Hi, we need a new kit for our toy label: a tracked robot that a child of eight or older builds from bricks and then drives round the room from a phone. A contract factory will make it, about 50,000 a year. Our customers already own bricks, so it has to fit the common system: 8 mm grid, plates 3.2 and bricks 9.6 high, studs 4.8 to 4.9 across and 1.7 high, pin holes of the same width with a 6.2 x 0.8 counterbore, cross axles about 4.8 over 1.8 ribs, bars about 3.2.

Built, with its arms down and hands forward, it should stay within 220 mm wide, 140 front to back and 240 tall, and under 400 g. I want at least 0.15 m/s on carpet, turning on the spot, and a 10 degree ramp. It should talk. Plan on 0.8 hours of play per charge at 1.7 W average; our safety file covers 3.7 V supplies, so stay there. Charging is by USB-C in under two hours. Head, arms and fingers must take different poses and keep them, even with a 5 g brick laid on a hand. Kids will hold a track while it runs and shove the robot along the floor, and neither may break it. It has to pass EN 71 and EN 62115, with no way for a child to reach the battery or wiring.

Aim for 12 dollars ex works, boxed. The factory is a normal toy contractor: its own toolroom, moulding and assembly lines, printing and electronics, plus local suppliers for castings, pressings, turned parts, springs, rubber, extrusions, motors and batteries. Send me a proposal with the weak spots named.

---

## What the robot has to pull

I plan on 330 g, or 3.2 N. The drive gears work at a track radius of 20.2 mm.

- Carpet and track friction: I allow 0.3 of the weight, so 0.49 N per track, or 10 mN m at each drive gear.
- 10 degree ramp: 3.2 × sin 10° / 2 × 20.2 = 6 mN m more.
- Spin on the spot, at friction 0.5, 80 mm of track on the floor and 80 mm between tracks: 0.5 × 3.2 × 80 / 4 / 80 × 20.2 = 8 mN m more.

The spin governs, at 18 mN m per side. I rate each drive at 25. The rougher cases are a held track and a robot shoved along the floor.

## One upright spine

| Choice | Taken | Alternative | Why the alternative loses |
|---|---|---|---|
| Body | One closed module, 40 wide, 32 deep, 128 high | Low box between the tracks | It fits the 59 mm between the treads, but the shoulders at 144 mm would hang on a tall brick tower held by 0.06 mm of stud grip |
| Motors | Upright, side by side | Across, end to end | 2 × 25.1 = 50 mm, against 36.6 mm inside |
| Reduction | Crown stage and three spur stages | Worm | See below |
| Track | Snap-together links | Moulded rubber loop | Rubber grips better, but slackens with age on fixed centres, and a child can't repair it |
| Poses | By hand | Small servos | Four servos, for shoulders and elbows, would take a third or more of the 12 dollars |

The module has studs in front and pin holes at the sides, back, top and bottom, so all else builds onto it. Cell, board and wires stay behind four screws, as the safety standards ask. The price is a high centre of gravity.

## Tracks that fit without a tensioner

Each track runs round a 40-tooth drive gear and two 24-tooth idlers, all module 1. The idlers stand 80 mm apart, 16 mm above the floor; the drive is 24 mm higher. With the outputs at idler height, the same module would clear the floor by only 4 mm.

Link pins drop into every second tooth gap. Forty-one links close the loop at 6.35 mm pitch, pulled tight. Two 11-hole beams lie side by side at each track; the outer one holds the idlers' pins, and two cross beams join both to the module.

## From 4400 rpm to a walking track

A 130-size brushed motor gives 4400 rpm free and 4.3 mN m stalled. The ratio is 2.4 × 2.5³ = 37.5.

- Free speed: 117 rpm × 127 mm of track per turn = 0.25 m/s.
- Stall torque at 65% efficiency: 4.3 × 37.5 × 0.65 = 105 mN m.
- At 25 mN m with the cell down to 3.3 V: 0.22 × (1 − 25/94) = 0.16 m/s.

A worm at 35% efficiency stalls at 56 mN m. Even on 3.7 V it then runs at 0.25 × (1 − 25/56) = 0.14 m/s, too slow, and it tends to lock when the robot is shoved.

The gears turn on two 2 mm steel pins seated in the module's seam. The output gear also runs in a 9.3 mm long bearing in the wall, because the track gear hangs outside it.

## A clutch for rough hands

The second gear slips at about 22 mN m. At full stall the motor would bring 4.3 × 6 × 0.8 = 21 there at 3.7 V, a thin margin, and 23 on a full cell, at 4.2 V, where the clutch would slip. A forced track can reach 22 × 6.25 / 0.8 = 172 mN m at the output. That is 23 N on the last teeth: 23 / (3.5 × 0.6 × 0.24) = 46 MPa, against about 65 for acetal at yield. This is why the last stage has module 0.6; at 0.5 the stress would be up to a fifth higher. A track held still should only stall the motor, so I limit its current to 0.4 A. Even a fifth high, at 0.48 A, the motor then gives at most 0.48 × 3.7 V / 461 rad/s = 3.85 mN m, or 18.5 at the clutch. The limit still leaves 78 mN m at each drive gear, three times the rated 25. A resettable fuse then opens: it holds 0.2 A and opens at 0.4 A, while the torque of a spin takes 18 / (37.5 × 0.65) = 0.74 mN m, or 0.09 A, besides the motor's idling current. Should the limit lie a fifth low, at 0.32 A, the fuse may stay shut. The motor stalls at 4.3 / 8.03 = 0.54 A on 3.7 V, so it has 6.9 ohms, and a held track then heats it with 0.32² × 6.9 = 0.7 W.

## Poses that stay put

Arm spread and elbow click every 22.5 degrees. A click holds about 40 mN m; a 30 g arm with its centre 40 mm out asks 12. Neck, arm twist and shoulders hold by friction. The shoulder pivot's ribs measure 4.96 in a 4.86 hole, where other friction pins have 4.92. I estimate 28 mN m there after creep, against 19 for a raised arm with the 5 g brick. Fingers clip on a 3.16 mm bar.

## Sound, power and wires

The play time needs 1.7 × 0.8 / 3.7 = 0.37 Ah. A 0.4 Ah cell would cover only 8% of ageing; to last until a fifth is lost takes 0.37 / 0.8 = 0.46 Ah, so I take a pouch cell of that capacity, 19 × 8 × 36 mm. The peak is two motors limited to 0.4 A, 0.33 for the speaker and 0.03 for the radio: 1.2 A, within the cell's 5 C and its 2 A plug. A 20 mm speaker sits behind holes in the belly.

Four pairs of leads run inside the module, to the motors, speaker and cell. Each plug fits only its own header, and a loop lets the halves lie open while plugged. No wire leaves the module.

## Materials and moulds

At 50,000 kits, moulds pay for every plastic piece.

| Family | Material | Process and what it asks |
|---|---|---|
| Bricks, plates, beams, panels, module shells | ABS | Injection moulding; 0.6 degree draft on deep faces, slides for sideways pin holes |
| Gears, links, pins, axles, hinge links, fingers | Acetal | Injection moulding; springs and slides well |
| Chest stud | Clear polycarbonate | Injection moulding; only 0.03 mm grip, since it cracks under hoop stress |
| Antennas | PA6 | Injection moulding; they bend |
| Gear pins | Hardened steel | Bought |
| Board | FR4, 1.6 mm | Placed and reflowed |
| Motors, cell, speaker, switch, socket, screws | – | Bought |

One pair of curved panels makes the rear fenders, head and shoulders: eight pieces from two moulds.

## Factory first, then the child

The front shell takes speaker and cell, then both gear pins with their gears in mesh. Each motor goes in 2.3 mm high, where its pinion clears the crown gear's rim by 0.1 mm, and slides down into mesh. The board is screwed into the rear shell, the leads are plugged in and four screws close the case. They also open it for service, once the pieces that bridge the two halves are off.

The child adds beams, gears and tracks, then belly and chest, fenders and back, the head, and last the arms.

## Check against the brief

| Target | Verdict |
|---|---|
| 220 × 140 × 240 mm | Met with arms down and hands forward: 189 × 118 × 210, over guns, shield, tracks, rear fenders and antennas; spread arms reach further |
| 400 g | 330 g estimated; to be weighed |
| 0.15 m/s on carpet | 0.16 calculated at low cell; to be tested |
| Spin, 10 degree ramp | 18 mN m needed, 25 rated; grip to be tested |
| 3.7 V | Met as the cell's nominal voltage; 4.2 V when full |
| 0.8 h at 1.7 W | 0.46 × 3.7 / 1.7 = 1.0 h from a new cell, 0.8 h once it has lost a fifth; draw to be tested |
| Charge under 2 h | 0.46 Ah / 0.32 A = 1.4 h plus the taper, about 100 minutes; to be tested |
| Talks | Speaker fitted; loudness to be tested |
| Driven from a phone | The board has a supply for a radio module, which isn't in the model yet; it must be chosen and placed, then its range tested |
| Poses, 5 g on a hand | To be tested after creep |
| Held or forced track | Held: the motor brings at most 18.5 of the clutch's 22 mN m, on a full cell too; both to be tested, and how soon the fuse opens, and how warm the motor gets if it stays shut. Forced or shoved: 46 of about 65 MPa on the last teeth at a slip of 22 mN m; not shown for the tightest clutch, whose slip torque must be measured |
| Brick system | Met in nominal sizes: grid 8, plates 3.2, bricks 9.6, studs 4.86 × 1.7, pin holes 4.86 with 6.2 × 0.8 counterbores, axles 4.76 over 1.84 ribs, bars 3.16; grip to be tried on your customers' bricks |
| EN 71, EN 62115 | To be tested |
| 12 dollars | Open until the factory has priced pieces, moulds and assembly; hand-set joints, brushed motors and shared panels serve it |

Weak spots still open:

- It is top-heavy; I estimate that it tips at 21 degrees in its worst direction. If it falls when starting or stopping on the 10 degree ramp, it needs ballast between the tracks.
- Brick fits need moulds that hold 0.02 mm, finer than usual toy work; the toolroom must prove it on a first mould.
- Hard treads may slip on polished floors; if so, the links need rubber pads.
- Nothing takes up track wear. A running test must find when the links start to skip; if that is too soon, the idlers need an adjustable mount.
- Friction joints loosen with time; if worn ones drop the 5 g brick, their pins need thicker ribs.

design.py (build123d, millimetres) builds the pieces and their assembly, and ends with product, the parts list, where each made piece names the folder of its shop programs. Its other words: bodies: what moves as one, the first standing still; joins: how the copies of a body hold; joints: a tree, each at 0 in the pose drawn; couples: gears, screws, belts and cables; rolls: how it runs on the floor; cables: drawn only; order: each copy with the way it comes from, and how far; show: about six seconds of the product at work; along: threaded on before the wire is fixed; yearly: how many are made in a year; spec: the ratings, loads, sizes and flows of such a product; drives: what moves each axis; tools: tool points with their payload. Part 1 of 3:

FILE: design.py
"""Tracked brick-built RC robot: a kit of moulded bricks, beams, pins and panels round one power module.

The robot faces -y and its left is +x. The module's front face is y = 0. Every moulding is pulled along its own z.
"""

import cmath
import math
from functools import cache

from build123d import *


# Stud faces of the common brick system. Its faces grip by 0.03 to 0.09, so their moulds must hold 0.02 and are tried and trimmed to it.
PITCH = 8
PLAY = 0.1  # off each side of a brick or beam
PLATE = 3.2
BRICK = 9.6
STUD_D = 4.86
STUD_H = 1.7
STUD_BORE = 3
GRIP_D = 4.8  # the room that walls and tubes leave a stud
TUBE_BORE = 4.6
ROOF = 1.1
SLOPE_ROOF = 1.2
SLOPE_LIP = 2.4
DRAFT = 0.6
LEAD_IN = 0.3

# Pin, axle and bar faces of the common brick system
BEAM_H = 7.4
BEAM_W = PITCH - 2 * PLAY
HOLE_D = 4.86
HOLE_Z = 5.8  # above the underside of a brick
COUNTERBORE_D = 6.2
COUNTERBORE_H = 0.8
CATCH = PITCH - PLAY - COUNTERBORE_H  # from a joint face to the edge that a pin's lip catches behind
FRICTION_PIN_D = 4.92  # over its two ribs
PIVOT_D = 4.96  # over the ribs of a shoulder's pivot, which hold the raised arm
FRICTION_RIB = 1.8
PIN_BODY_D = 4.78
FREE_PIN_D = 4.66
PIN_BORE = 3.1
PIN_SLOT = (6, 1)
LIP_D = 5.2  # across the slot
LIP_CLOSED_D = 4.8  # along the slot, and all round once the legs have closed
COLLAR_D = 6
AXLE_D = 4.76
AXLE_RIB = 1.84
AXLE_GRIP = 0.04
BAR_D = 3.16
PITCH_SLACK = 0.25  # the length by which a slot takes up the scatter between two holes

# Running gear
TRACK_X = 40
IDLER_YS = (-32, 48)
IDLER_Z = 16
DRIVE_Y = 16
DRIVE_Z = 40
DRIVE_TEETH = 40
IDLER_TEETH = 24
TOOTH_W = 3.7
TOOTH_BEVEL = (1.8, 0.8)  # down from the tip, off each face
LINKS = 41
TRACK_TURN = 1.8
LINK_PIN_D = 1.5
LINK_EYE_D = 1.66
LINK_THROAT = 1.2
LINK_CLIP = (3.3, 4.6)  # outward from the middle
LINK_CHEEK = (2.1, LINK_CLIP[0] - PLAY)
TREAD = (21, 4.6)
TREAD_Z = (2.3, 3.7)  # outward from the pins
TREAD_CHANNEL = (3, 0.45)
CROSS_BEAM_YS = (4, 28)

# Power module: heights above the floor
MODULE_BOTTOM = 28
WAIST = (100, 108)
CHEST_TOP = 148
MODULE_TOP = 156
HALF_DEPTH = 16
WIDE = 20
NARROW = 12
SHELL_WALL = 1.6
RIB = 1.2
SPEAKER_Z = 72
SPEAKER = (20, 3.6)
SPEAKER_BOSS = (24, 32)
GRILLE = ((2.3, 6, 1.3), (4.6, 12, 1.2), (7.1, 12, 1))  # ring radius, holes, diameter
STUD_ROWS = range(36, 141, PITCH)
SHOULDER_Z = 144
COLLAR_Z = 152
DOME_Z = 88
BACK_PANEL_Z = 136
FRONT_SOCKETS = ((DOME_Z, (4,)), (112, (4, 12)), (128, (4, 12)), (SHOULDER_Z, (4, 12)))  # height, y of each hole
REAR_SOCKETS = tuple((z, (20, 28)) for z in (88, 96, 112, SHOULDER_Z))
SIDE_BEAM_Y = 20
GUARD_X = (10.2, 11.4)  # the walls between the pin sockets and the electrics
CASE_SCREWS = ((0, 34), (0, 89.3), (-5.5, 143.5), (5.5, 143.5))
SCREW_PILOT = 1.7  # for 2.2 mm tapping screws
SPIGOT = (4.4, 1.2)  # on each screw boss of the front half
SPIGOT_PLAY = 0.06
SCREW_SEAT = SPIGOT[1] + 1.5
SCREW_WELL = 4.9
SEAM_TAB_ZS = (72, 120, 136)  # they keep the side walls in line
SEAM_TAB = 2

# Gear train, 37.5:1 on each side, with a slip clutch in its second gear; the spans run outward from the middle
GEAR_MODULE = 0.5
GEAR_SHIFT = 0.3
MOTOR_TEETH = 10
CROWN_TEETH = 24
PINION_TEETH = 12
WHEEL_TEETH = 30
LAST_MODULE = 0.6  # the last stage has the same ratio and centres, and stronger teeth
LAST_TEETH = (10, 25)
LAY_Z = DRIVE_Z + GEAR_MODULE * (PINION_TEETH + WHEEL_TEETH) / 2
SHAFT_D = 2
GEAR_BORE = 2.1
OUTPUT_SHAFT = 36
LAY_SHAFT = 40
CROWN_SPAN = (0.8, 11.5)
CROWN_ROOT = 0.7  # under the pitch line
CLUTCH_SPAN = (7.2, 13.8)
CLUTCH_WHEEL_W = 3
CLUTCH_HUB_D = 5.2
CLUTCH_NOTCHES = 12
CLUTCH_DEPTH = 0.25
PAWL_T = 0.9
GATE_POCKET = (5, 2, 0.6)  # in the clutch wheel's face, which runs on a rib: from the axis, across, deep
THIRD_SPAN = (11.6, 18.15)
WHEEL_W = 2
OUTPUT_SPAN = (13.9, 27.8)
OUTPUT_WHEEL = (0.5, 3.5)  # its hub, its width
THRUST_D = 4.2
JOURNAL_D = 7.3
JOURNAL_PLAY = 0.16
BEARING_END = 27.6
MOTOR_X = 8
MOTOR_Z = 59.5  # its front face
MOTOR_CAN = (20.4, 15.4, 25.1)  # 130 size
MOTOR_SHAFT = 4.5
MOTOR_LIFT = 2.3  # it is laid in this much higher, and slid down into mesh
TERMINAL_Y = 7.6

# Electrics
CELL = (19, 8, 36)
CELL_Z = 120.5
CELL_PLAY = 0.3
CELL_RIB_ZS = (112, 122, 132)
SOCKET_AT = (0, 97.2)
SOCKET = (8.94, 3.16, 7.5)  # USB Type-C, upright; its mouth lies flush with the back
BOARD_Y = 2 * HALF_DEPTH - SOCKET[2]  # its underside, which faces the back wall
BOARD_T = 1.6
BOARD_OUTLINE = ((9.8, 93), (9.8, 110.5), (11.7, 110.5), (11.7, 139.5))  # one side: x, height
BOARD_SCREWS = ((-8.2, 131.5), (7.5, 117.5))
BOARD_POSTS = ((-7.6, 101), (7.6, 100.2))
SWITCH_AT = (0, 112.5)
SWITCH = (8.6, 4.4, 4.7)
SWITCH_THROW = 2
SWITCH_LUGS = 8.2
LAMP_AT = (7.8, 129)
# Each lead has a plug that fits no other header: the middle of its pins, from the first pin to the last, its height when mated
PLUGS = {
    "right motor": ((-7.3, 96.9), (0, 2.5), 5.7),  # PicoBlade, 3 ways, 1 A
    "left motor": ((7.3, 96.75), (0, 1.25), 5.7),  # PicoBlade, 2 ways, 1 A
    "speaker": ((-6.9, 104.4), (1.5, 0), 5.6),  # JST ZH, 1 A
    "cell": ((7.3, 103.6), (0, 2), 8),  # JST PH, 2 A
}
LEAD_BEND = 2.5
LEAD_LOOP_Z = 128

# Curved panels: u runs along, v across from the straight edge, w up to the crown
PANEL_W = 23.8
PANEL_H = 15.9
PANEL_FLAT = 5.5
PANEL_R = 21.4
PANEL_SKIN = 1.15
PANEL_END_HOLES = ((4, 12), (12, 4), (20, 4))  # v, w
PANEL_CORING = ((10.2, 11.6), (16.8, 8.9))  # a slot in the end block against sink
PANEL_HEM = 5  # where the skin ends
PANEL_BOSS = (12, 20)  # u, v
SHORT_PANEL = ((37, PLAY), (39.5, 3.5), (27, 18.5), (21, 22.2), (16, PANEL_W))
FENDER_PANEL = ((33, PLAY), (34.5, 2), (47, 2), (48.5, 7.5), (38, 13.5), (27, 19.5), (16, PANEL_W))
LONG_PANEL = ((47.9, PLAY), (47.9, 8), (42, 9), (38, 16), (31, 22), (24, PANEL_W))
FRONT_FENDER = (80, 13)  # height of its axle, droop
REAR_FENDER = (72, 30)

# Head and arms
NECK_Y = 12
HEAD_FRONT = -6
ANTENNA_TOP = 210
SHOULDER_Y = 12
SHOULDER_X = 38
ARM_X = 70
ARM_Y = 24
HINGE_Z = 132.8
UPPER_ARM = 48
BALL_R = 6
BALL_REACH = 16  # from the middle of a hinge brick
CLICKS = 16  # in a turn of a round hinge
CLICK = 360 / CLICKS
CLICK_DEPTH = 0.2
SLEEVE_D = 11
SLEEVE_END = 17.5
HINGE_NECK = (3.9, 6.6)  # thickness, height
LINK_NECK_D = 8.4
LINK_NECK_SUNK = 1.6  # into the sleeve
KNUCKLE = 14  # ahead of the middle of a hand
FINGER_PITCH = 6.4
FINGER_D = 5.6
CLIP_D = 4.9
CLIP_GRIP = 0.09
CLIP_THROAT = 2.94
FINGER_L = 12.5
HAND_DROOP = {1: 2 * CLICK, -1: CLICK}  # left, right: degrees under the level
FINGER_RISE = {1: 5, -1: 12}
GUN_RISE = 4

X, Y, Z = Vector(1, 0, 0), Vector(0, 1, 0), Vector(0, 0, 1)
ORIGIN = Vector(0, 0, 0)
UPRIGHT = (Align.CENTER, Align.CENTER, Align.MIN)
CUT = Mode.SUBTRACT
KEEP = Mode.INTERSECT
LEAN = math.tan(math.radians(DRAFT))


# ---------------------------------------------------------------- features that many pieces share

def outline(points, plane=Plane.XY):
    with BuildSketch(plane) as sketch:
        Polygon(*points, align=None)
    return sketch.sketch


def rectangle(x0, x1, y0, y1, z=0):
    return outline([(x0, y0), (x1, y0), (x1, y1), (x0, y1)], Plane.XY.offset(z))


def block(x0, x1, y0, y1, z0, z1, mode=Mode.ADD, draft=0):
    """A box that narrows from z0 toward z1 by its draft."""
    extrude(rectangle(x0, x1, y0, y1, z0), abs(z1 - z0), dir=Z if z1 > z0 else -Z, taper=draft, mode=mode)


def rod(d, start, way, length, mode=Mode.ADD, drafted=False):
    """A cylinder from start along way; a drafted one narrows on its way."""
    with Locations(Plane(Vector(start), z_dir=way)):
        if drafted:
            Cone(d / 2, d / 2 - length * LEAN, length, align=UPRIGHT, mode=mode)
        else:
            Cylinder(d / 2, length, align=UPRIGHT, mode=mode)


def pin_holes(mouths, way, length=BEAM_W, both_ends=True, drafted=False):
    """Standard pin holes, counterbored for a pin's collar and lip; a drafted one narrows from each mouth."""
    reach = length / 2 if both_ends else length
    ease, flare = min((reach - COUNTERBORE_H) * LEAN / 2, 0.034) * drafted, 0.02 * drafted
    side = [(COUNTERBORE_D / 2 + flare, -PLAY if both_ends else -1), (COUNTERBORE_D / 2, COUNTERBORE_H), (HOLE_D / 2 + ease, COUNTERBORE_H)]
    side += [(HOLE_D / 2 - ease, reach)] * (drafted or not both_ends) + [(r, length - z) for r, z in reversed(side)] * both_ends
    with BuildPart() as tool:
        revolve(outline([(0, side[0][1]), *side, (0, side[-1][1])], Plane.XZ), Axis.Z)
    with Locations(*[Plane(Vector(mouth), z_dir=way) for mouth in mouths]):
        add(tool.part, mode=CUT)


def pin_hole(mouth, *sizes, **kind):
    pin_holes([mouth], *sizes, **kind)


def cross(plane=Plane.XY, grip=0):
    """The section of a cross axle; with grip, of the hole that holds it."""
    with BuildSketch(plane) as sketch:
        Rectangle(2 * AXLE_D, AXLE_RIB - grip)
        Rectangle(AXLE_RIB - grip, 2 * AXLE_D)
        Circle((AXLE_D - grip) / 2, mode=KEEP)
    return sketch.sketch


def axle_holes(places=((0, 0),)):
    extrude([cross(Plane((x, y, -PITCH)), AXLE_GRIP).face() for x, y in places], 2 * PITCH, mode=CUT)


def grid(nx, ny):
    return [(PITCH * (i - (nx - 1) / 2), PITCH * (j - (ny - 1) / 2)) for i in range(nx) for j in range(ny)]


def studs(places, z, hollow=False):
    with BuildPart() as stud:
        Cylinder(STUD_D / 2, STUD_H, align=UPRIGHT)
        chamfer(stud.edges().sort_by(Axis.Z)[-1], LEAD_IN)
        if hollow:
            Cylinder(STUD_BORE / 2, STUD_H, align=UPRIGHT, mode=CUT)
    with Locations(*[(x, y, z) for x, y in places]):
        add(stud.part)


def vee(foot, depth, z=0):
    """The section of a click tooth or its notch, which points along +x: it stands depth beyond the radius foot, with flanks at 42 degrees."""
    flat, sunk = 0.04, 0.15
    half = flat + (depth + sunk) / math.tan(math.radians(42))
    return outline([(foot - sunk, -half), (foot + depth, -flat), (foot + depth, flat), (foot - sunk, half)], Plane.XY.offset(z))


def mirrored(half):
    """An outline from its +x side."""
    return [*half, *[(-x, y) for x, y in reversed(half)]]


# ---------------------------------------------------------------- bricks, plates, tiles and slopes

POST_D = PITCH - GRIP_D
TUBE_D = PITCH * math.sqrt(2) - GRIP_D


def footprint(nx, ny, inset):
    a, b = nx * PITCH / 2 - inset, ny * PITCH / 2 - inset
    return rectangle(-a, a, -b, b)


def underside(nx, ny, depth):
    """The room under a brick, less the posts or tubes that grip the studs."""
    deep = depth > PLATE
    ease = STUD_H / 2 * LEAN * deep
    with BuildPart() as room:
        extrude(footprint(nx, ny, POST_D / 2 - ease), depth, taper=DRAFT * deep)
        for x, y in grid(max(nx - 1, 1), max(ny - 1, 1)) if nx * ny > 1 else ():
            d = TUBE_D if min(nx, ny) > 1 else POST_D
            rod(d + 2 * (depth * LEAN - ease) * deep, (x, y, depth), -Z, depth, CUT, deep)
            if d == TUBE_D:
                rod(TUBE_BORE, (x, y, 0), Z, depth, drafted=deep)
    return room.part


def studded(nx, ny, height, places=None, hollow=False):
    with BuildPart() as part:
        extrude(footprint(nx, ny, PLAY), height, taper=DRAFT * (height > PLATE))
        add(underside(nx, ny, height - ROOF), mode=CUT)
        places = grid(nx, ny) if places is None else places
        if places:
            studs(places, height, hollow)
    return part.part


def sloped(nx, ny, crest, places=()):
    """A brick under a side profile: crest holds its points, and in a list the three points of an arc."""
    def side(drop):
        with BuildSketch(Plane.XZ) as sketch:
            with BuildLine():
                last = first = (-nx * PITCH / 2 - 1, -1)
                for step in [*crest, (nx * PITCH / 2 + 1, -1), first]:
                    points = [(x, z - drop * (z > 0)) for x, z in (step if isinstance(step, list) else [step])]
                    Line(last, points[0])
                    if len(points) == 3:
                        ThreePointArc(*points)
                    last = points[-1]
            make_face()
        return sketch.sketch

    with BuildPart() as room:
        add(underside(nx, ny, BRICK))
        extrude(side(SLOPE_ROOF), ny * PITCH, both=True, mode=KEEP)
    with BuildPart() as part:
        extrude(footprint(nx, ny, PLAY), BRICK + 1, taper=DRAFT)
        extrude(side(0), ny * PITCH, both=True, mode=KEEP)
        add(room.part, mode=CUT)
        if places:
            studs(places, BRICK)
    return part.part


def straight_slope(nx):
    end = nx * PITCH / 2
    return sloped(nx, 1, [(-end, BRICK), (PITCH - end, BRICK), (end, SLOPE_LIP)], [(PITCH / 2 - end, 0)])


def curved_slope(ny):
    return sloped(2, ny, [[(-PITCH, 2 * PLATE), (0, 5.4), (PITCH, SLOPE_LIP - PLAY)]])


def make_tile_1x1():
    return studded(1, 1, PLATE, [])


def make_tile_1x2():
    return studded(2, 1, PLATE, [])


def make_tile_1x3():
    return studded(3, 1, PLATE, [])


def make_tile_1x4():
    return studded(4, 1, PLATE, [])


def make_tile_2x2():
    return studded(2, 2, PLATE, [])


def make_plate_1x1():
    return studded(1, 1, PLATE)


def make_plate_1x2():
    return studded(2, 1, PLATE)


def make_plate_1x3():
    return studded(3, 1, PLATE)


def make_plate_2x2():
    return studded(2, 2, PLATE)


def make_plate_2x3():
    return studded(3, 2, PLATE)


def make_plate_2x4():
    return studded(4, 2, PLATE)


def make_jumper_plate():
    return studded(2, 1, PLATE, [(0, 0)], hollow=True)


def make_brick_1x2():
    return studded(2, 1, BRICK)


def make_brick_1x3():
    return studded(3, 1, BRICK)


def make_brick_2x3():
    return studded(3, 2, BRICK, hollow=True)


def make_slope_1x3():
    return straight_slope(3)


def make_slope_1x4():
    return straight_slope(4)


def make_curved_slope_1x2():
    return curved_slope(1)


def make_curved_slope_2x2():
    return curved_slope(2)


def make_brow():
    return sloped(1, 3, [(-PITCH / 2, 5), (PITCH / 2, 2.7)])


def make_rounded_brick():
    radius, edge = 5, PITCH / 2
    sag = radius * (1 - math.sqrt(0.5))
    return sloped(1, 1, [(-edge, BRICK), [(edge - radius, BRICK), (edge - sag, BRICK - sag), (edge, BRICK - radius)]])


def make_corner_tile():
    """The corner stud is at the origin; the legs run along +x and +y."""
    def ell(inset):
        a, b = PITCH / 2 - inset, 1.5 * PITCH - inset
        return outline([(-a, -a), (b, -a), (b, a), (a, a), (a, b), (-a, b)])

    with BuildPart() as part:
        extrude(ell(PLAY), PLATE)
        extrude(ell(POST_D / 2), PLATE - ROOF, mode=CUT)
        for place in ((PITCH / 2, 0, 0), (0, PITCH / 2, 0)):
            rod(POST_D, place, Z, PLATE - ROOF)
    return part.part


def round_stud_piece(height, grip=GRIP_D):
    with BuildPart() as part:
        rod(BEAM_W, (0, 0, 0), Z, height, drafted=height > PLATE)
        rod(grip, (0, 0, 0), Z, STUD_H + PLAY, CUT)
        rod(grip, (0, 0, STUD_H + PLAY), Z, height - ROOF - STUD_H - PLAY, CUT, drafted=True)
        chamfer(part.faces().sort_by(Axis.Z)[0].inner_wires()[0].edges(), 0.2)
        studs([(0, 0)], height)
    return part.part


def make_round_plate():
    """Clear polycarbonate cracks under hoop stress, so it grips its stud more lightly."""
    return round_stud_piece(PLATE, STUD_D - 0.03)


def make_round_brick():
    return round_stud_piece(BRICK)


def make_round_tile():
    with BuildPart() as part:
        Cylinder(PITCH - PLAY, PLATE, align=UPRIGHT)
        Cylinder(PITCH - POST_D / 2, PLATE - ROOF, align=UPRIGHT, mode=CUT)
        with GridLocations(PITCH, PITCH, 2, 2):
            Box(GRIP_D, GRIP_D, PLATE - ROOF, align=UPRIGHT, mode=CUT)
        with GridLocations(1.5 * PITCH, 1.5 * PITCH, 2, 2):
            Box(GRIP_D, GRIP_D, PLATE - ROOF, align=UPRIGHT, mode=CUT)
        for turn in (0, 90):
            Box(2 * PITCH - 1, POST_D, PLATE - ROOF, rotation=(0, 0, turn), align=UPRIGHT)
        Cylinder(TUBE_D / 2, PLATE - ROOF, align=UPRIGHT)
        Cylinder(TUBE_BORE / 2, PLATE - ROOF, align=UPRIGHT, mode=CUT)
    return part.part


def dome(radius, skirt, height, bulge, crown):
    """A hollow cap on a central hub. bulge is a point of its curve, crown the radius of its flat top."""
    def section(wall):
        with BuildSketch(Plane.XZ) as sketch:
            with BuildLine():
                Polyline((crown, height - wall), (0, height - wall), (0, 0), (radius - wall, 0), (radius - wall, skirt - wall / 3))
                ThreePointArc((radius - wall, skirt - wall / 3), (bulge[0] - wall * 0.6, bulge[1] - wall * 0.85), (crown, height - wall))
            make_face()
        return sketch.sketch

    with BuildPart() as room:
        revolve(section(SLOPE_ROOF), Axis.Z)
        rod(7 + 2 * height * LEAN, (0, 0, height), -Z, height, CUT, drafted=True)
    with BuildPart() as part:
        revolve(section(0), Axis.Z)
        add(room.part, mode=CUT)
    return part.part


def make_waist_dome():
    with BuildPart() as part:
        add(dome(PITCH - PLAY, 2.4, BRICK, (6.4, 6.8), 2.6))
        rod(GRIP_D + 2 * STUD_H * LEAN, (0, 0, 0), Z, BRICK - 2, CUT, drafted=True)
        studs([(0, 0)], BRICK, hollow=True)
    return part.part


def make_eye():
    with BuildPart() as part:
        add(dome(PITCH - PLAY, 2, 2 * PLATE, (4.5, 5.3), 1))
        rod(GRIP_D, (0, 0, 0), Z, 3, CUT)
    return part.part


def make_dish():
    height, socket = 7, 6
    with BuildPart() as part:
        add(dome(2 * PITCH, 2.6, height, (10, 5.5), 2.6))
        studs([(0, 0)], height, hollow=True)
        extrude(cross(grip=AXLE_GRIP), socket, mode=CUT)
    return part.part


WEDGE_NOTCHES = [(x - 2.6, x + 2.6, -2 * PITCH, 2.6 - PITCH, 0, STUD_H + 0.2) for x in (PITCH, 2 * PITCH)]  # for the studs under its cheek


def wedge():
    """Four studs long: the one stud is at the origin, the point runs out along +x, the cheek falls toward -y."""
    a, tip, cheek, knee, lip = PITCH / 2 - PLAY, 3.5 * PITCH - PLAY, PLAY - 1.5 * PITCH, PITCH / 2, 2.7
    ridge, toe, heel = Vector(knee, -a, BRICK), Vector(tip, -a, lip), Vector(knee, cheek, lip)
    facets = (Z, (toe - ridge).cross(Y), (heel - ridge).cross(toe - ridge), (heel - ridge).cross(X))

    def body(inset, drop):
        with BuildPart() as solid:
            with BuildSketch():
                Polygon((-a, a), (-a, cheek), (knee, cheek), (tip, -a), (tip, a), align=None)
                if inset:
                    offset(amount=-inset, kind=Kind.INTERSECTION)
            extrude(amount=BRICK + 1, taper=DRAFT)
            for normal in facets:
                split(bisect_by=Plane(ridge - normal.normalized() * drop, z_dir=normal), keep=Keep.BOTTOM)
        return solid.part

    with BuildPart() as room:
        add(body(POST_D / 2 - PLAY - STUD_H * LEAN, ROOF))
        for x, y in ((4, 0), (12, 0), (20, 0), (8, -4), (24, -4)):
            rod(POST_D + 2 * (BRICK - STUD_H) * LEAN, (x, y, BRICK), -Z, BRICK, CUT, drafted=True)
    with BuildPart() as part:
        add(body(0, 0))
        add(room.part, mode=CUT)
        for notch in WEDGE_NOTCHES:
            block(*notch, CUT)
        studs([(0, 0)], BRICK, hollow=True)
    return part.part


def make_left_wedge():
    return wedge()


def make_right_wedge():
    with BuildPart() as part:
        mirror(wedge(), Plane.XZ)
    return part.part


def hole_bridge(x, half_length):
    """Inside a brick, the wall round a pin hole that runs along y."""
    with BuildSketch(Plane.XZ) as sketch:
        with Locations((x, HOLE_Z)):
            Circle(3.45)
            Polygon(*mirrored([(3.4, -0.6), (3.9, BRICK - HOLE_Z - 0.5)]), align=None)
    extrude(sketch.sketch, half_length, both=True)


LUG_X = -1.5 * PITCH
LUG_HOLE_Z = 2 * PLATE + HOLE_Z


def make_shoulder_plate():
    """A 2 x 6 plate that is pinned to the shoulder shells by a cored lug in place of its second pair of studs."""
    pair = [(LUG_X, y) for _, y in grid(1, 2)]
    with BuildPart() as part:
        add(studded(6, 2, PLATE, [place for place in grid(6, 2) if place not in pair]))
        block(LUG_X - BEAM_W / 2, LUG_X + BEAM_W / 2, 2 * PLAY - PITCH, PITCH - 2 * PLAY, PLATE, 2 * PLATE + BRICK, draft=DRAFT)
        for x, y in pair:
            rod(GRIP_D - PLAY, (x, y, PLATE - ROOF), Z, LUG_HOLE_Z - PLATE - 2.6, CUT, drafted=True)
        pin_holes([(x - BEAM_W / 2, y, LUG_HOLE_Z) for x, y in pair], X)
    return part.part


# ---------------------------------------------------------------- beams and connectors

def beam(rows, width=BEAM_W, plain=0):
    """Holes along z; each row of holes is a straight run given by its two ends. The first webs, so many as plain, aren't cored."""
    holes, webs = set(), []
    with BuildPart() as part:
        for start, end in rows:
            start, end = Vector(start), Vector(end)
            count = round((end - start).length / PITCH)
            turn = math.degrees(math.atan2((end - start).Y, (end - start).X))
            holes |= {tuple(start + (end - start) * (k / count)) for k in range(count + 1)}
            webs += [Location(start + (end - start) * ((k + 0.5) / count), turn) for k in range(count)]
            with BuildSketch():
                with Locations((start + end) / 2):
                    SlotCenterToCenter(count * PITCH, BEAM_H, rotation=turn)
            extrude(amount=width / 2, both=True, taper=DRAFT)
        for side in (1, -1):
            with BuildSketch(Plane.XY.offset(side * width / 2)):
                with Locations(*webs[plain:]):
                    Rectangle(3, 5.2)
                with Locations(*holes):
                    Circle(3.7, mode=CUT)
            extrude(amount=-side * 2.8, taper=1, mode=CUT)
        pin_holes([(x, y, -width / 2) for x, y, _ in sorted(holes)], Z, width, drafted=True)
    return part.part


def straight_beam(holes):
    reach = (holes - 1) * PITCH / 2
    return beam([((-reach, 0), (reach, 0))])


def make_beam_4():
    return straight_beam(4)


def make_beam_5():
    return straight_beam(5)


def make_beam_7():
    return straight_beam(7)


def make_beam_11():
    return straight_beam(11)


def make_t_beam():
    """Its front is fluted between the holes."""
    with BuildPart() as part:
        add(beam([((-PITCH, 0), (PITCH, 0)), ((0, 0), (0, 2 * PITCH))], plain=2))
        for x, _ in grid(2, 1):
            for way in (Z, -Z):
                rod(4.6, (x, -BEAM_H / 2 - 0.3, way.Z * BEAM_W / 2), -way, BEAM_W / 2, CUT, drafted=True)
    return part.part


def hub(width=BEAM_W, d=BEAM_H, x=0, y=0):
    """A round boss along z, drafted both ways from the parting."""
    for way in (Z, -Z):
        rod(d, (x, y, 0), way, width / 2, drafted=True)


def pin_socket(mouth, way):
    """A pin hole in a round tube that lies in the parting. The pin's lip opens into a slot from above, under which the tube stays whole."""
    mouth, r = Vector(mouth), LIP_D / 2 + 0.05
    pin_hole(mouth, way, CATCH - PLAY, both_ends=False)
    with BuildSketch(Plane(mouth + way * (CATCH - PLAY), x_dir=Z.cross(way), z_dir=way)) as slot:
        Circle(r)
        Polygon(*mirrored([(r, 0), (r + PITCH * LEAN, PITCH)]), align=None)
    extrude(slot.sketch, 1.1, mode=CUT)


def make_head_beam():
    """Five holes, and under them the socket for the neck pin between two gussets."""
    neck = NECK_Y - HEAD_FRONT - 2.5 * PITCH
    mouth = (neck, PLAY - 1.5 * PITCH, 0)
    with BuildPart() as part:
        add(straight_beam(5))
        rod(BEAM_H, mouth, Y, 8.5)
        extrude(outline([(neck + x, y) for x, y in mirrored([(3, -10.5), (6.5, -5), (6.5, -3.3)])]), 1.5, both=True)
        pin_socket(mouth, Y)
    return part.part


CONNECTOR_L = 18
ELBOW_HUB = 7.6


def make_pin_connector():
    with BuildPart() as part:
        rod(BEAM_H, (PLAY, 0, 0), X, CONNECTOR_L - 2 * PLAY)
        pin_socket((PLAY, 0, 0), X)
        pin_socket((CONNECTOR_L - PLAY, 0, 0), -X)
    return part.part


SHOULDER_REACH = SHOULDER_X - WIDE


def make_shoulder_connector():
    """Two tubes in one piece, each with a pin for the module; the one on the x axis ends in the shoulder's pivot."""
    middle, r, groove, floor = SHOULDER_REACH / 2, BEAM_H / 2, 0.35, 1
    with BuildPart() as part:
        block(PLAY, SHOULDER_REACH - PLAY, -PITCH + 3, -3, -1, 1)
        for y in (0, -PITCH):
            side = [(PLAY, 0), (PLAY, r), (middle - groove, r), (middle, r - groove), (middle + groove, r), (SHOULDER_REACH - PLAY, r), (SHOULDER_REACH - PLAY, 0)]
            revolve(outline([(x, y + across) for x, across in side]), Axis((0, y, 0), X))
            pin_end(-1, PITCH, at=Y * y, joined=PLAY, bored=middle - floor)
        pin_end(1, PITCH, at=X * SHOULDER_REACH, joined=PLAY, bored=middle - floor, slot=PIN_SLOT[0] - 1, over=PIVOT_D)
        pin_hole((SHOULDER_REACH - PLAY, -PITCH, 0), -X, middle - floor, both_ends=False)
    return part.part


def make_elbow_connector():
    end = 1.5 * PITCH - PLAY
    with BuildPart() as part:
        hub(d=ELBOW_HUB)
        rod(BEAM_H, (0, 0, 0), X, end)
        pin_socket((end, 0, 0), -X)
        for way in (Z, -Z):
            extrude(cross(Plane(way * (BEAM_W / 2), x_dir=X, z_dir=-way)), BEAM_W / 2, taper=DRAFT, mode=CUT)
    return part.part


def make_collar_connector():
    """A cross hole with a friction pin of its own along +x."""
    face, tip = PITCH / 2 - PLAY, 1.5 * PITCH - 2 * PLAY
    with BuildPart() as part:
        with BuildSketch():
            Circle(BEAM_H / 2)
            Rectangle(face, BEAM_H, align=(Align.MIN, Align.CENTER))
        extrude(amount=BEAM_W / 2, both=True, taper=DRAFT)
        axle_holes()
        rod(PIN_BODY_D, (face - 0.5, 0, 0), X, tip - face + 0.5)
        chamfer(part.faces().sort_by(Axis.X)[-1].edges(), LEAD_IN)
        friction_ribs(X * face, X * (tip - 2 * LEAD_IN))
        rod(STUD_BORE, (tip, 0, 0), -X, tip - face, CUT, drafted=True)
    return part.part


def make_corner_connector():
    """An upright pin hole at the origin, and two level ones that face the track beams, one of them a short slot."""
    face = 1.5 * PITCH - PLAY
    with BuildPart() as part:
        with BuildSketch(Plane.YZ.offset(face)):
            SlotCenterToCenter(PITCH, BEAM_H)
        extrude(amount=PLAY - CATCH)
        hub()
        block(2, 5.4, -1.1, 1.1, -3, 3)
        pin_hole((0, 0, -BEAM_W / 2), Z, drafted=True)
        pin_holes([(face, y, 0) for _, y in grid(1, 2)], -X, CATCH - PLAY, both_ends=False)
        with BuildSketch(Plane.YZ.offset(face)):
            with Locations((PITCH / 2, 0)):
                SlotCenterToCenter(PITCH_SLACK, HOLE_D)
        extrude(amount=PLAY - CATCH, mode=CUT)
    return part.part


def bush(width):
    with BuildPart() as part:
        hub(width)
        axle_holes()
    return part.part


def make_bush():
    return bush(BEAM_W)


def make_half_bush():
    return bush(PITCH / 2 - PLAY)


# ---------------------------------------------------------------- pins and axles, all along x from their joint face

def friction_ribs(start, end, width=FRICTION_RIB, over=FRICTION_PIN_D):
    """Two ribs along a hollow shank, at its sides; the shank springs oval under them."""
    with BuildSketch(Plane(start, x_dir=Y, z_dir=end - start)) as section:
        Circle(over / 2)
        Rectangle(PITCH, width, mode=KEEP)
    extrude(section.sketch, (end - start).length)


def split_end(tip, way, slot, across=LIP_D, back=45):
    """The last 0.75 of a shank that ends at tip: a lip with a lead-in, and a return ramp at the angle back. Each leg's lip is set out from the axis, so that the closed lip is round."""
    closed, out = LIP_CLOSED_D / 2, (across - LIP_CLOSED_D) / 2
    run = 1 / math.tan(math.radians(back))
    foot, crest = 0.75 + (HOLE_D / 2 - out - 1.9) * run, 0.75 - (across - HOLE_D) / 2 * run
    side = [(foot, 0), (foot, 1.9), (crest, closed), (crest - 0.1, closed), (0, FREE_PIN_D / 2 - out - PLAY), (0, 0)]
    for y in (out, -out):
        revolve(outline([(tip.X - way * x, tip.Y + y + r) for x, r in side]), Axis(tip + Y * y, X))
    block(*sorted((tip.X - way * slot, tip.X + way)), tip.Y - PIN_SLOT[1] / 2, tip.Y + PIN_SLOT[1] / 2, -PITCH, PITCH, CUT)


def pin_end(way, length, friction=True, at=ORIGIN, joined=0, bored=-1, slot=PIN_SLOT[0], over=FRICTION_PIN_D):
    """A collar at the joint face, and a hollow split shank whose lip catches behind a counterbore and lets go at a pull of 20 N."""
    d, tip, along = PIN_BODY_D if friction else FREE_PIN_D, length - PLAY, X * way
    profile = [(-joined, 0), (-joined, COLLAR_D), (COUNTERBORE_H, COLLAR_D), (COUNTERBORE_H, d), (tip - 0.5, d), (tip - 0.5, 0)]
    revolve(outline([(at.X + way * x, at.Y + across / 2) for x, across in profile]), Axis(at, X))
    if friction:
        friction_ribs(at + along * COUNTERBORE_H, at + along * (tip - 0.6), over=over)
    split_end(at + along * tip, way, slot)
    rod(PIN_BORE - (PIN_BODY_D - d), at + along * tip, -along, tip + bored, CUT, drafted=True)


def axle_end(start, end):
    extrude(cross(Plane.YZ.offset(start)), end - start)


def make_pin():
    with BuildPart() as part:
        pin_end(1, PITCH)
        pin_end(-1, PITCH)
    return part.part


def make_long_pin():
    with BuildPart() as part:
        pin_end(1, 2 * PITCH)
        pin_end(-1, PITCH)
    return part.part


def make_stud_pin():
    with BuildPart() as part:
        pin_end(-1, PITCH)
        rod(STUD_D, (0, 0, 0), X, STUD_H)
        rod(STUD_BORE, (STUD_H, 0, 0), -X, STUD_H, CUT)
    return part.part


def make_short_pin():
    """Its short end takes a bar."""
    with BuildPart() as part:
        pin_end(-1, PITCH)
        rod(STUD_D + 0.4, (0, 0, 0), X, PITCH / 2)
        rod(BAR_D - AXLE_GRIP, (PITCH / 2, 0, 0), -X, PITCH / 2, CUT)
    return part.part


def axle_pin(pin_length, axle_length, **shank):
    with BuildPart() as part:
        pin_end(-1, pin_length, **shank)
        axle_end(0, axle_length - PLAY)
    return part.part


def make_axle_pin():
    return axle_pin(PITCH, PITCH)


def make_long_axle_pin():
    return axle_pin(PITCH, 2 * PITCH)


def make_idler_pin():
    return axle_pin(PITCH, PITCH, friction=False)


def axle(length, head=False):
    with BuildPart() as part:
        axle_end(0, length)
        with BuildSketch():
            Polygon((0, 0), (0, AXLE_D / 2 - 0.5), (0.7, AXLE_D / 2 + 0.2), (length - 0.7, AXLE_D / 2 + 0.2), (length, AXLE_D / 2 - 0.5 * (not head)), (length, 0), align=None)
        revolve(axis=Axis.X, mode=KEEP)
        if head:
            rod(COLLAR_D, (length, 0, 0), X, 0.9)
    return part.part


def make_axle_3():
    return axle(3 * PITCH - 2 * PLAY)


def make_axle_5():
    return axle(5 * PITCH - 2 * PLAY)


DRIVE_AXLE = 23


def make_drive_axle():
    return axle(DRIVE_AXLE, head=True)


HEAD_BASE = MODULE_TOP + PITCH


def make_antenna():
    with BuildPart() as part:
        rod(BAR_D, (0, 0, 0), X, ANTENNA_TOP - HEAD_BASE - PITCH)
        fillet(part.edges().filter_by(GeomType.CIRCLE).sort_by(Axis.X)[-1], 0.8)
        chamfer(part.edges().filter_by(GeomType.CIRCLE).sort_by(Axis.X)[0], LEAD_IN)
    return part.part


# ---------------------------------------------------------------- gears and track

def teeth(module, count, shift=0, backlash=0.06, addendum=1, gap_first=False, z=0):
    """A 20 degree involute outline with rounded roots, and a tooth, or a gap, on +x."""
    pitch_r, angle = module * count / 2, math.radians(20)
    base_r, tip_r, root_r = pitch_r * math.cos(angle), pitch_r + module * (shift + addendum), pitch_r + module * (shift - 1.25)

    def half_tooth(r):
        roll = math.acos(min(base_r / r, 1))
        thickness = module * (math.pi / 2 + 2 * shift * math.tan(angle)) - backlash
        return thickness / 2 / pitch_r + math.tan(angle) - angle - math.tan(roll) + roll

    start = max(base_r, root_r + 0.4 * module)
    flank = [(r, half_tooth(r)) for r in (start + (tip_r - start) * k / 2 for k in range(3))]
    flare = min(0.26 * module / root_r, 0.8 * (math.pi / count - flank[0][1]))
    side = [(root_r, flank[0][1] + flare), (root_r + 0.35 * (start - root_r), flank[0][1] + 0.3 * flare), *flank]
    points = []
    for k in range(count):
        middle = 2 * math.pi * (k + 0.5 * gap_first) / count
        tooth = [cmath.rect(r, middle - half) for r, half in side] + [cmath.rect(r, middle + half) for r, half in reversed(side)]
        points.append([(p.real, p.imag) for p in tooth])
    with BuildSketch(Plane.XY.offset(z)) as sketch:
        with BuildLine():
            for tooth, following in zip(points, points[1:] + points[:1]):
                for k in (0, 2, 5, 7):
                    ThreePointArc(*tooth[k:k + 3])
                Line(tooth[4], tooth[5])
                Line(tooth[9], following[0])
        make_face()
    return sketch.sketch


def track_gear(count, rounds, crosses):
    """Module 1: a toothed rim on a thin web, with a boss round every hole. The teeth are bevelled, to lead a sagging track in."""
    rim_r, web, addendum = count / 2 - 2.7, 1.8, 0.95
    tip_r = count / 2 + addendum
    with BuildPart() as part:
        extrude(teeth(1, count, backlash=0.25, addendum=addendum, gap_first=True), TOOTH_W / 2, both=True)
        for way in (1, -1):
            edge = [(tip_r - 2 * TOOTH_BEVEL[0], TOOTH_BEVEL[1]), (tip_r + TOOTH_BEVEL[0], -2 * TOOTH_BEVEL[1]), (tip_r + TOOTH_BEVEL[0], TOOTH_BEVEL[1])]
            revolve(outline([(r, way * (TOOTH_W / 2 + z)) for r, z in edge], Plane.XZ), Axis.Z, mode=CUT)
        if count > IDLER_TEETH:
            for way in (Z, -Z):
                rod(2 * rim_r, way * (web / 2), way, TOOTH_W, CUT)
        with BuildSketch():
            with Locations(*rounds, *crosses):
                Circle(3.4)
        extrude(amount=BEAM_W / 2, both=True)
        with Locations(*rounds):
            Cylinder(HOLE_D / 2, PITCH, mode=CUT)
        axle_holes(crosses)
    return part.part


def make_gear_40():
    outer = [(x, y) for x, y in grid(4, 4) if abs(x) + abs(y) < 3 * PITCH]
    return track_gear(DRIVE_TEETH, outer, [(x, y) for x, y in grid(3, 3) if x * y == 0])


def make_gear_24():
    return track_gear(IDLER_TEETH, grid(2, 2), [(0, 0)])


def make_shield_gear():
    """36 teeth, bevelled on both faces."""
    tip_r, half = 20.6, BEAM_W / 2
    with BuildPart() as part:
        extrude(teeth(1.08, 36), half, both=True)
        with BuildSketch(Plane.XZ):
            Polygon(*[(r, z) for z, r in mirrored([(half, 0), (half, 3.6), (0.9, 3.7), (0.9, 15.9), (half, 16), (half, tip_r - 2.2), (1.4, tip_r)])], align=None)
        revolve(axis=Axis.Z, mode=KEEP)
        axle_holes()
    return part.part


def make_gear_12():
    with BuildPart() as part:
        extrude(teeth(1, 12, backlash=0.1), (PITCH / 2 - PLAY) / 2, both=True)
        axle_holes()
    return part.part


TRACK_WHEELS = ((complex(IDLER_YS[0], IDLER_Z), IDLER_TEETH), (complex(IDLER_YS[1], IDLER_Z), IDLER_TEETH), (complex(DRIVE_Y, DRIVE_Z), DRIVE_TEETH))


def chain_pins(pitch):
    """Where the link pins lie, as y + iz, from the top of the drive gear round the idlers and back; a pin takes every second gap."""
    wheels = [(centre, pitch / 2 / math.sin(2 * math.pi / count)) for centre, count in TRACK_WHEELS]
    leaves = [cmath.phase(b - a) - math.acos((ra - rb) / abs(b - a)) for (a, ra), (b, rb) in zip(wheels, wheels[1:] + wheels[:1])]
    path = []
    for k, start in ((2, math.radians(90 + TRACK_TURN)), (0, leaves[2]), (1, leaves[0]), (2, leaves[1])):
        wrap = (leaves[k] - start) % (2 * math.pi)
        path += [wheels[k][0] + cmath.rect(wheels[k][1], start + wrap * i / 90) for i in range(91)]
    pins, here = path[:1], path[0]
    for corner in path[1:]:
        while abs(corner - pins[-1]) >= pitch and len(pins) <= LINKS:
            way = (corner - here) / abs(corner - here)
            behind = (pins[-1] - here) / way
            here += way * (behind.real + math.sqrt(pitch ** 2 - behind.imag ** 2))
            pins.append(here)
        here = corner
    return pins


def closing_pitch():
    """The pitch from pin to pin at which the loop closes: 6.35."""
    low, high = 6.2, 6.5
    for _ in range(30):
        pins = chain_pins(pitch := (low + high) / 2)
        low, high = (pitch, high) if pins[-1].real > pins[0].real else (low, pitch)
    return pitch


# The loop is drawn pulled, each pin against the far side of its eye; only the play of the axles is left as slack
CHAIN_PITCH = closing_pitch()
LINK_PITCH = CHAIN_PITCH - (LINK_EYE_D - LINK_PIN_D) / 2


def make_track_link():
    """The pin lies along x at the origin, the two clips one pitch along +y; the tread and the clips' throats face +z."""
    (inner, step), (clip, outer) = LINK_CHEEK, LINK_CLIP
    cheek, set_back, middle = 1.2, 0.4, LINK_PITCH / 2
    with BuildPart() as part:
        block(-TREAD[0] / 2, TREAD[0] / 2, middle - TREAD[1] / 2, middle + TREAD[1] / 2, *TREAD_Z)
        block(-TREAD[0], TREAD[0], middle - TREAD_CHANNEL[0] / 2, middle + TREAD_CHANNEL[0] / 2, TREAD_Z[1] - TREAD_CHANNEL[1], TREAD_Z[1], CUT)
        with Locations((0, middle, TREAD_Z[0])):
            with GridLocations(4, 1, 5, 1):
                Cylinder(1.4, PITCH, mode=CUT)
        for side in (1, -1):
            block(*sorted((side * inner, side * step)), set_back, middle, -cheek, cheek)
            block(*sorted((side * inner, side * step)), middle - TREAD[1] / 2, middle, 0, TREAD_Z[0])
            block(*sorted((side * clip, side * outer)), middle, middle + TREAD[1] / 2, 0, TREAD_Z[0])
            rod(2 * cheek, (side * inner, set_back, 0), X * side, step - inner)
            block(*sorted((side * inner, side * outer)), middle - 1, middle + 1, -cheek, TREAD_Z[0])
            block(*sorted((side * clip, side * outer)), middle, LINK_PITCH, -cheek, cheek)
            rod(3.6, (side * clip, LINK_PITCH, 0), X * side, outer - clip)
        extrude(outline(mirrored([(inner + 0.5, -cheek), (inner, -0.3)]), Plane.XZ), PITCH, both=True, mode=CUT)  # leads the teeth in between the cheeks
        rod(LINK_PIN_D, (-outer, 0, 0), X, 2 * outer)
        rod(LINK_EYE_D, (-PITCH, LINK_PITCH, 0), X, 2 * PITCH, CUT)
        block(-PITCH, PITCH, LINK_PITCH - LINK_THROAT / 2, LINK_PITCH + LINK_THROAT / 2, 0, TREAD_Z[0], CUT)
    return part.part


# ---------------------------------------------------------------- curved panels

def under_crown(depth):
    """All that lies this far or further under a panel's outer face, as a section across u."""
    centre, radius, edge = complex(PANEL_FLAT, PANEL_H - PANEL_R), PANEL_R - depth, PANEL_W + 0.5
    last = math.acos((edge - PANEL_FLAT) / radius)
    arc = [centre + cmath.rect(radius, a) for a in (math.pi / 2, math.pi / 4, last)]
    top, middle, foot = [(p.real, p.imag) for p in arc]
    with BuildSketch(Plane.YZ) as sketch:
        with BuildLine():
            ThreePointArc(top, middle, foot)
            Polyline(foot, (80, foot[1]), (80, -40), (-40, -40), (-40, top[1]), top)
        make_face()
    return sketch.sketch


def rail_holes(count):
    return [PITCH * (1.5 + k) for k in range(count)]


def hanging(plane, first, last, w, r):
    """The section of a rib that hangs from a panel's skin round a row of holes."""
    grow = (PANEL_H - w + r) * LEAN * 1.5
    with BuildSketch(plane) as sketch:
        Polygon((first - r, w - r), (last + r, w - r), (last + r + grow, PANEL_H), (first - r - grow, PANEL_H), align=None)
        fillet(sketch.vertices().group_by(Axis.Y)[0], r - 0.2)
    return sketch.sketch


def panel_coring(width, u):
    """The slot that takes the bulk out of a panel's end block."""
    start, end = (Vector(place) for place in PANEL_CORING)
    with BuildSketch(Plane.YZ.offset(u)) as sketch:
        SlotCenterPoint((start + end) / 2, end, width)
    return sketch.sketch

@cache
def panel(plan, holes, vented=True):
    """A curved skin; under it a block with three holes at the wide end, a rail with holes along the straight edge, and one upright boss."""
    r, rail_w, far = BEAM_H / 2, PANEL_END_HOLES[0][1], 80
    with BuildPart() as end_block:
        for (v0, w), (v1, _) in ((PANEL_END_HOLES[0], PANEL_END_HOLES[1]), PANEL_END_HOLES[1:]):
            extrude(hanging(Plane.YZ, v0, v1, w, r), PITCH)
        block(PLAY, CATCH + 0.05, -1, 26, PANEL_H, -1, KEEP, DRAFT)
    with BuildPart() as rail:
        extrude(hanging(Plane.XZ, holes[0], holes[-1], rail_w, r - PLAY), -PITCH)
        block(0, far, PLAY, CATCH + 0.05, PANEL_H, 0, KEEP, DRAFT)
    with BuildPart() as fittings:
        add([end_block.part, rail.part])
        rod(BEAM_H, (*PANEL_BOSS, PANEL_H), -Z, PANEL_H - PLAY, drafted=True)
        if (tip := max(u for u, _ in plan)) > holes[-1] + 2 * PITCH:  # a rib from the rail stiffens a long tip
            rib = [(holes[-1] + 3, PANEL_H), (holes[-1] + 3, PANEL_H - PANEL_SKIN - 3.5), (tip - 3, PANEL_H - PANEL_SKIN), (tip - 3, PANEL_H)]
            extrude(outline(rib, Plane.XZ.offset(-PANEL_END_HOLES[0][0])), 0.5, both=True)
        rod(COUNTERBORE_D + 2.1, (*PANEL_BOSS, PANEL_H), -Z, PANEL_H - PANEL_HEM - 0.4, drafted=True)
        extrude(under_crown(PANEL_SKIN / 2), far, both=True, mode=KEEP)
    with BuildPart() as vents:
        with BuildSketch():
            if vented:
                with Locations(*[(30, v) for v in (7, 9, 11)]):
                    SlotOverall(4.5, 1)
            else:
                Polygon((-1, -1), (21, -1), (19, 2.2), (-1, 2.2), align=None)
            with Locations((12, 5)):
                Circle(1.8)
        extrude(amount=PANEL_H + 1)
        extrude(under_crown(0.2), far, both=True, mode=CUT)
    with BuildPart() as part:
        extrude(outline([(PLAY, PANEL_W), (PLAY, PLAY), *plan], Plane.XY.offset(PANEL_HEM)), PANEL_H, dir=Z)
        extrude(under_crown(0), far, both=True, mode=KEEP)
        extrude(under_crown(PANEL_SKIN), far, both=True, mode=CUT)
        add(fittings.part)
        add(vents.part, mode=CUT)
        pin_holes([(PLAY, v, w) for v, w in PANEL_END_HOLES], X, CATCH, both_ends=False)
        extrude(panel_coring(3.2, 0), 5.8, taper=DRAFT, mode=CUT)
        pin_holes([(u, PLAY, rail_w) for u in holes], Y, CATCH, both_ends=False)
        pin_hole((*PANEL_BOSS, PLAY), Z, drafted=True)
        rod(COUNTERBORE_D + 0.24, (*PANEL_BOSS, PANEL_H), -Z, PANEL_H - BEAM_W, CUT, drafted=True)
    return part.part


def make_panel_a():
    return panel(SHORT_PANEL, tuple(rail_holes(3)), vented=False)


def make_panel_b():
    with BuildPart() as part:
        mirror(make_panel_a(), Plane.XZ)
    return part.part


def make_fender_a():
    return panel(FENDER_PANEL, tuple(rail_holes(3)))


def make_fender_b():
    with BuildPart() as part:
        mirror(make_fender_a(), Plane.XZ)
    return part.part


def make_long_panel_a():
    return panel(LONG_PANEL, tuple(rail_holes(5)))


def make_long_panel_b():
    with BuildPart() as part:
        mirror(make_long_panel_a(), Plane.XZ)
    return part.part


# ---------------------------------------------------------------- arms and hands

# A round hinge is two cheeks and a click pin. The pin is keyed in the brick's cheek, and a tooth on each of its legs rides in the notches of the link's eye:
# 6.7 N on each tooth, 40 N mm a click.
BALL_HUB = 7  # from the middle of a hinge to the end of its hub
HEAD_SEAT = 2.6  # from the middle of a hinge to the head of its pin
HEAD_D = 6.2
CLICK_SEAT_D = 5.7  # the bore in the brick's cheek, which the lip passes freely
HEAD_KEY = (8.6, 1.4)  # across, thick
CLICK_FROM = 4.2


def half_ball(centre, way):
    """One cheek of a round hinge."""
    plane = Plane(Vector(centre), z_dir=way)
    with BuildPart() as cheek:
        with Locations(plane):
            Sphere(BALL_R)
        split(bisect_by=plane.offset(PLAY))
    return cheek.part


def make_hinge_brick():
    """A 2 x 2 brick with a pin hole along y; toward +x the cheek of a round hinge, whose notched recess opens toward +y."""
    centre = Vector(BALL_REACH, 0, HOLE_Z)
    with BuildPart() as part:
        add(half_ball(centre, Y))
        for way in (1, -1):
            block(PITCH - 1, BALL_REACH - 2, PLAY, HINGE_NECK[0], HOLE_Z, HOLE_Z + way * HINGE_NECK[1] / 2, draft=DRAFT)
            split(bisect_by=Plane(centre + Y * PLAY, z_dir=Y - Z * (way * LEAN)))
        add(studded(2, 2, BRICK))
        hole_bridge(0, PITCH - 1)
        pin_hole((0, PLAY - PITCH, HOLE_Z), Y, 2 * PITCH - 2 * PLAY)
        rod(CLICK_SEAT_D, centre, Y, BALL_R, CUT)
        with BuildSketch(Plane(centre + Y * HEAD_SEAT, x_dir=X, z_dir=Y)):
            Circle(HEAD_D / 2 + PLAY)
            for turn in range(0, 180, 45):
                Rectangle(HEAD_KEY[0] + 2 * PLAY, HEAD_KEY[1] + 0.04, rotation=turn)
        extrude(amount=BALL_R, mode=CUT)
    return part.part


def make_click_pin():
    """Along x from the middle of the hinge: the keyed head toward -x, the split end toward +x. Its lip snaps behind the link at the factory, for good, and keeps the cheeks together."""
    tip = BALL_HUB + 0.05
    with BuildPart() as part:
        rod(HEAD_D, (-HEAD_SEAT, 0, 0), -X, 2.4)
        chamfer(part.faces().sort_by(Axis.X)[0].edges(), 0.6)
        with BuildSketch(Plane.YZ.offset(-HEAD_SEAT)):
            for turn in (0, 90):
                Rectangle(*HEAD_KEY, rotation=turn)
        extrude(amount=-1.5)
        rod(CLICK_SEAT_D - PLAY, (-HEAD_SEAT, 0, 0), X, HEAD_SEAT - 0.4)
        rod(FREE_PIN_D + 0.04, (-0.4, 0, 0), X, tip - 0.1)
        for side in (1, -1):
            extrude(Plane((CLICK_FROM, 0, 0), x_dir=Y * side, z_dir=X) * vee(HOLE_D / 2, CLICK_DEPTH), tip - 0.6 - CLICK_FROM)
        split_end(X * tip, 1, tip + 0.4, across=5.56, back=88)
        rod(STUD_BORE - 0.1, (tip, 0, 0), -X, tip + HEAD_SEAT + 0.6, CUT, drafted=True)
    return part.part


STEM_START = UPPER_ARM / 2 - SLEEVE_END
STEM_TIP = UPPER_ARM / 2 - PITCH + POST_D / 2 + 0.8


def make_hinge_link():
    """The other cheek of a round hinge, with its notched eye along z; its ribbed stem along +x snaps into the upper arm."""
    collar, shoulder = STEM_START - 0.3, STEM_START + LINK_NECK_SUNK - PLAY
    stem = [(3, 0), (3, LINK_NECK_D), (shoulder - 0.2, LINK_NECK_D), (shoulder, COLLAR_D), (shoulder + COUNTERBORE_H - PLAY, COLLAR_D), (shoulder + COUNTERBORE_H, PIN_BODY_D), (STEM_TIP - 0.5, PIN_BODY_D), (STEM_TIP - 0.5, 0)]
    with BuildPart() as part:
        revolve(outline([(x, across / 2) for x, across in stem]), Axis.X)
        block(0, collar + PLAY, -PITCH, PITCH, -BALL_R, PLAY, CUT, 1)
        add(half_ball((0, 0, 0), Z))
        rod(BEAM_H, (0, 0, BALL_HUB - 3), Z, 3)
        friction_ribs(X * (STEM_TIP - PITCH), X * (STEM_TIP - 0.6), FRICTION_RIB / 2)
        split_end(X * STEM_TIP, 1, PIN_SLOT[0])
        rod(PIN_BORE, (STEM_TIP, 0, 0), -X, STEM_TIP - collar - 1.2, CUT, drafted=True)
        pin_hole((0, 0, BALL_HUB), -Z, BALL_HUB, both_ends=False)
        with BuildSketch(Plane.XY.offset(CLICK_FROM - 0.3)):
            with PolarLocations(0, CLICKS):
                add(vee(HOLE_D / 2, CLICK_DEPTH + 0.01))
        extrude(amount=BALL_HUB, mode=CUT)
    return part.part


def make_upper_arm():
    """A 2 x 2 brick with a gusseted sleeve at each end of x."""
    with BuildPart() as part:
        add(studded(2, 2, BRICK))
        for side in (1, -1):
            rod(SLEEVE_D, (side * (PITCH - 1), 0, HOLE_Z), X * side, SLEEVE_END - PITCH + 1)
            block(*sorted((side * (PITCH - 1.2), side * PITCH)), -PITCH, PITCH, BRICK, 2 * BRICK, CUT)
            with BuildSketch(Plane.XY.offset(HOLE_Z)):
                Polygon(*[(side * x, y) for y, x in mirrored([(7.6, PITCH - 1), (7.6, PITCH), (5, 10.6)])], align=None)
            extrude(amount=RIB / 2, both=True)
            rod(LINK_NECK_D + 2 * PLAY, (side * SLEEVE_END, 0, HOLE_Z), X * -side, LINK_NECK_SUNK, CUT)
            pin_hole((side * (SLEEVE_END - LINK_NECK_SUNK), 0, HOLE_Z), X * -side, SLEEVE_END - LINK_NECK_SUNK - PITCH + 2, both_ends=False)
    return part.part


BAR_X = KNUCKLE - PITCH / 2
CLIP_W = 3


def make_bar_plate():
    """A 1 x 2 plate along y that holds the knuckle bar out toward +x; a bead at each end keeps the fingers on."""
    end = FINGER_PITCH + CLIP_W / 2 + 0.2
    with BuildPart() as part:
        add(studded(1, 2, PLATE))
        rod(BAR_D, (BAR_X, -end, PLATE / 2), Y, 2 * end)
        for side in (1, -1):
            block(PITCH / 2 - 0.5, BAR_X, *sorted((side * (CLIP_W / 2 + 0.2), side * (FINGER_PITCH - CLIP_W / 2 - 0.2))), 0.4, PLATE - 0.4)
            rod(4, (BAR_X, side * (CLIP_W / 2 + 0.2), PLATE / 2), Y * side, FINGER_PITCH - CLIP_W - 0.4)
            rod(4, (BAR_X, side * end, PLATE / 2), Y * side, 1)
    return part.part


def make_finger():
    """A clip round z, and along +x a square tube with broken corners."""
    root, neck = 4, 1
    with BuildPart() as part:
        Cylinder(CLIP_D / 2, CLIP_W)
        extrude(outline([(x, y) for y, x in mirrored([(neck, 0), (neck, 2.9), (1.8, root)])]), CLIP_W / 2, both=True)
        half, flat = FINGER_D / 2 - PLAY, 1.5
        extrude(outline(mirrored([(flat, -half), (half - PLAY / 4, -flat), (half, 0), (half - PLAY / 4, flat), (flat, half)]), Plane.YZ.offset(root)), FINGER_L - root)
        rod(BAR_D, (FINGER_L, 0, 0), -X, FINGER_L - root - 1.5, CUT, drafted=True)
        Cylinder((BAR_D - CLIP_GRIP) / 2, PITCH, mode=CUT)
        extrude(outline(mirrored([(CLIP_THROAT / 2, 0), (CLIP_THROAT / 2, 1), (2.4, 3.2)]), Plane.XY.rotated((0, 0, 90))), PITCH, both=True, mode=CUT)
    return part.part


def make_gun_bracket():
    """A bar with a long friction pin for the hand toward -x, and two cross axles for the barrels toward +x."""
    thick = PITCH / 2
    with BuildPart() as part:
        with BuildSketch(Plane.YZ):
            SlotCenterToCenter(2 * PITCH, 6)
        extrude(amount=thick)
        pin_end(-1, 2 * PITCH, bored=thick - 1.5)
        for side in (1, -1):
            extrude(cross(Plane.YZ.offset(thick).shift_origin((thick, side * PITCH, 0))), PITCH - PLAY)
    return part.part


# ---------------------------------------------------------------- power module
# Each half shell: z from the seam outward, y the height above the floor.

INSIDE = HALF_DEPTH - SHELL_WALL
SIDE = WIDE - PLAY
BOSS_R = 3.8
CRADLE_ZS = (MOTOR_Z + 6, MOTOR_Z + 20)
CRADLE_X = 10.8
BOARD_BACK = BOARD_Y - HALF_DEPTH
BOARD_FOOT = BOARD_OUTLINE[0][1]
TONGUE = (110, 115.5)


def shell_outline(inset, top=MODULE_TOP):
    wide, narrow = WIDE - inset, NARROW - inset
    side = [(wide, MODULE_BOTTOM + inset), (wide, WAIST[0] - inset), (narrow, WAIST[0] - inset), (narrow, WAIST[1] + inset), (wide, WAIST[1] + inset), (wide, CHEST_TOP - inset)]
    return outline(mirrored(side + [(narrow, CHEST_TOP - inset), (narrow, top - inset)] * (top > CHEST_TOP)))


def fitting(x0, x1, y0, y1, z=0, root=HALF_DEPTH - 0.8):
    """A rib or socket block that stands on the inside of a half shell and ends at z."""
    grow = (root - z) * LEAN
    block(min(x0, x1) - grow, max(x0, x1) + grow, y0 - grow, y1 + grow, root, z, draft=DRAFT)


def motor_room(lift=0):
    for side in (1, -1):
        extrude(motor_section(Plane((side * MOTOR_X, MOTOR_Z, 0), x_dir=X, z_dir=Y), PLAY), MOTOR_CAN[2] + PLAY + lift, mode=CUT)
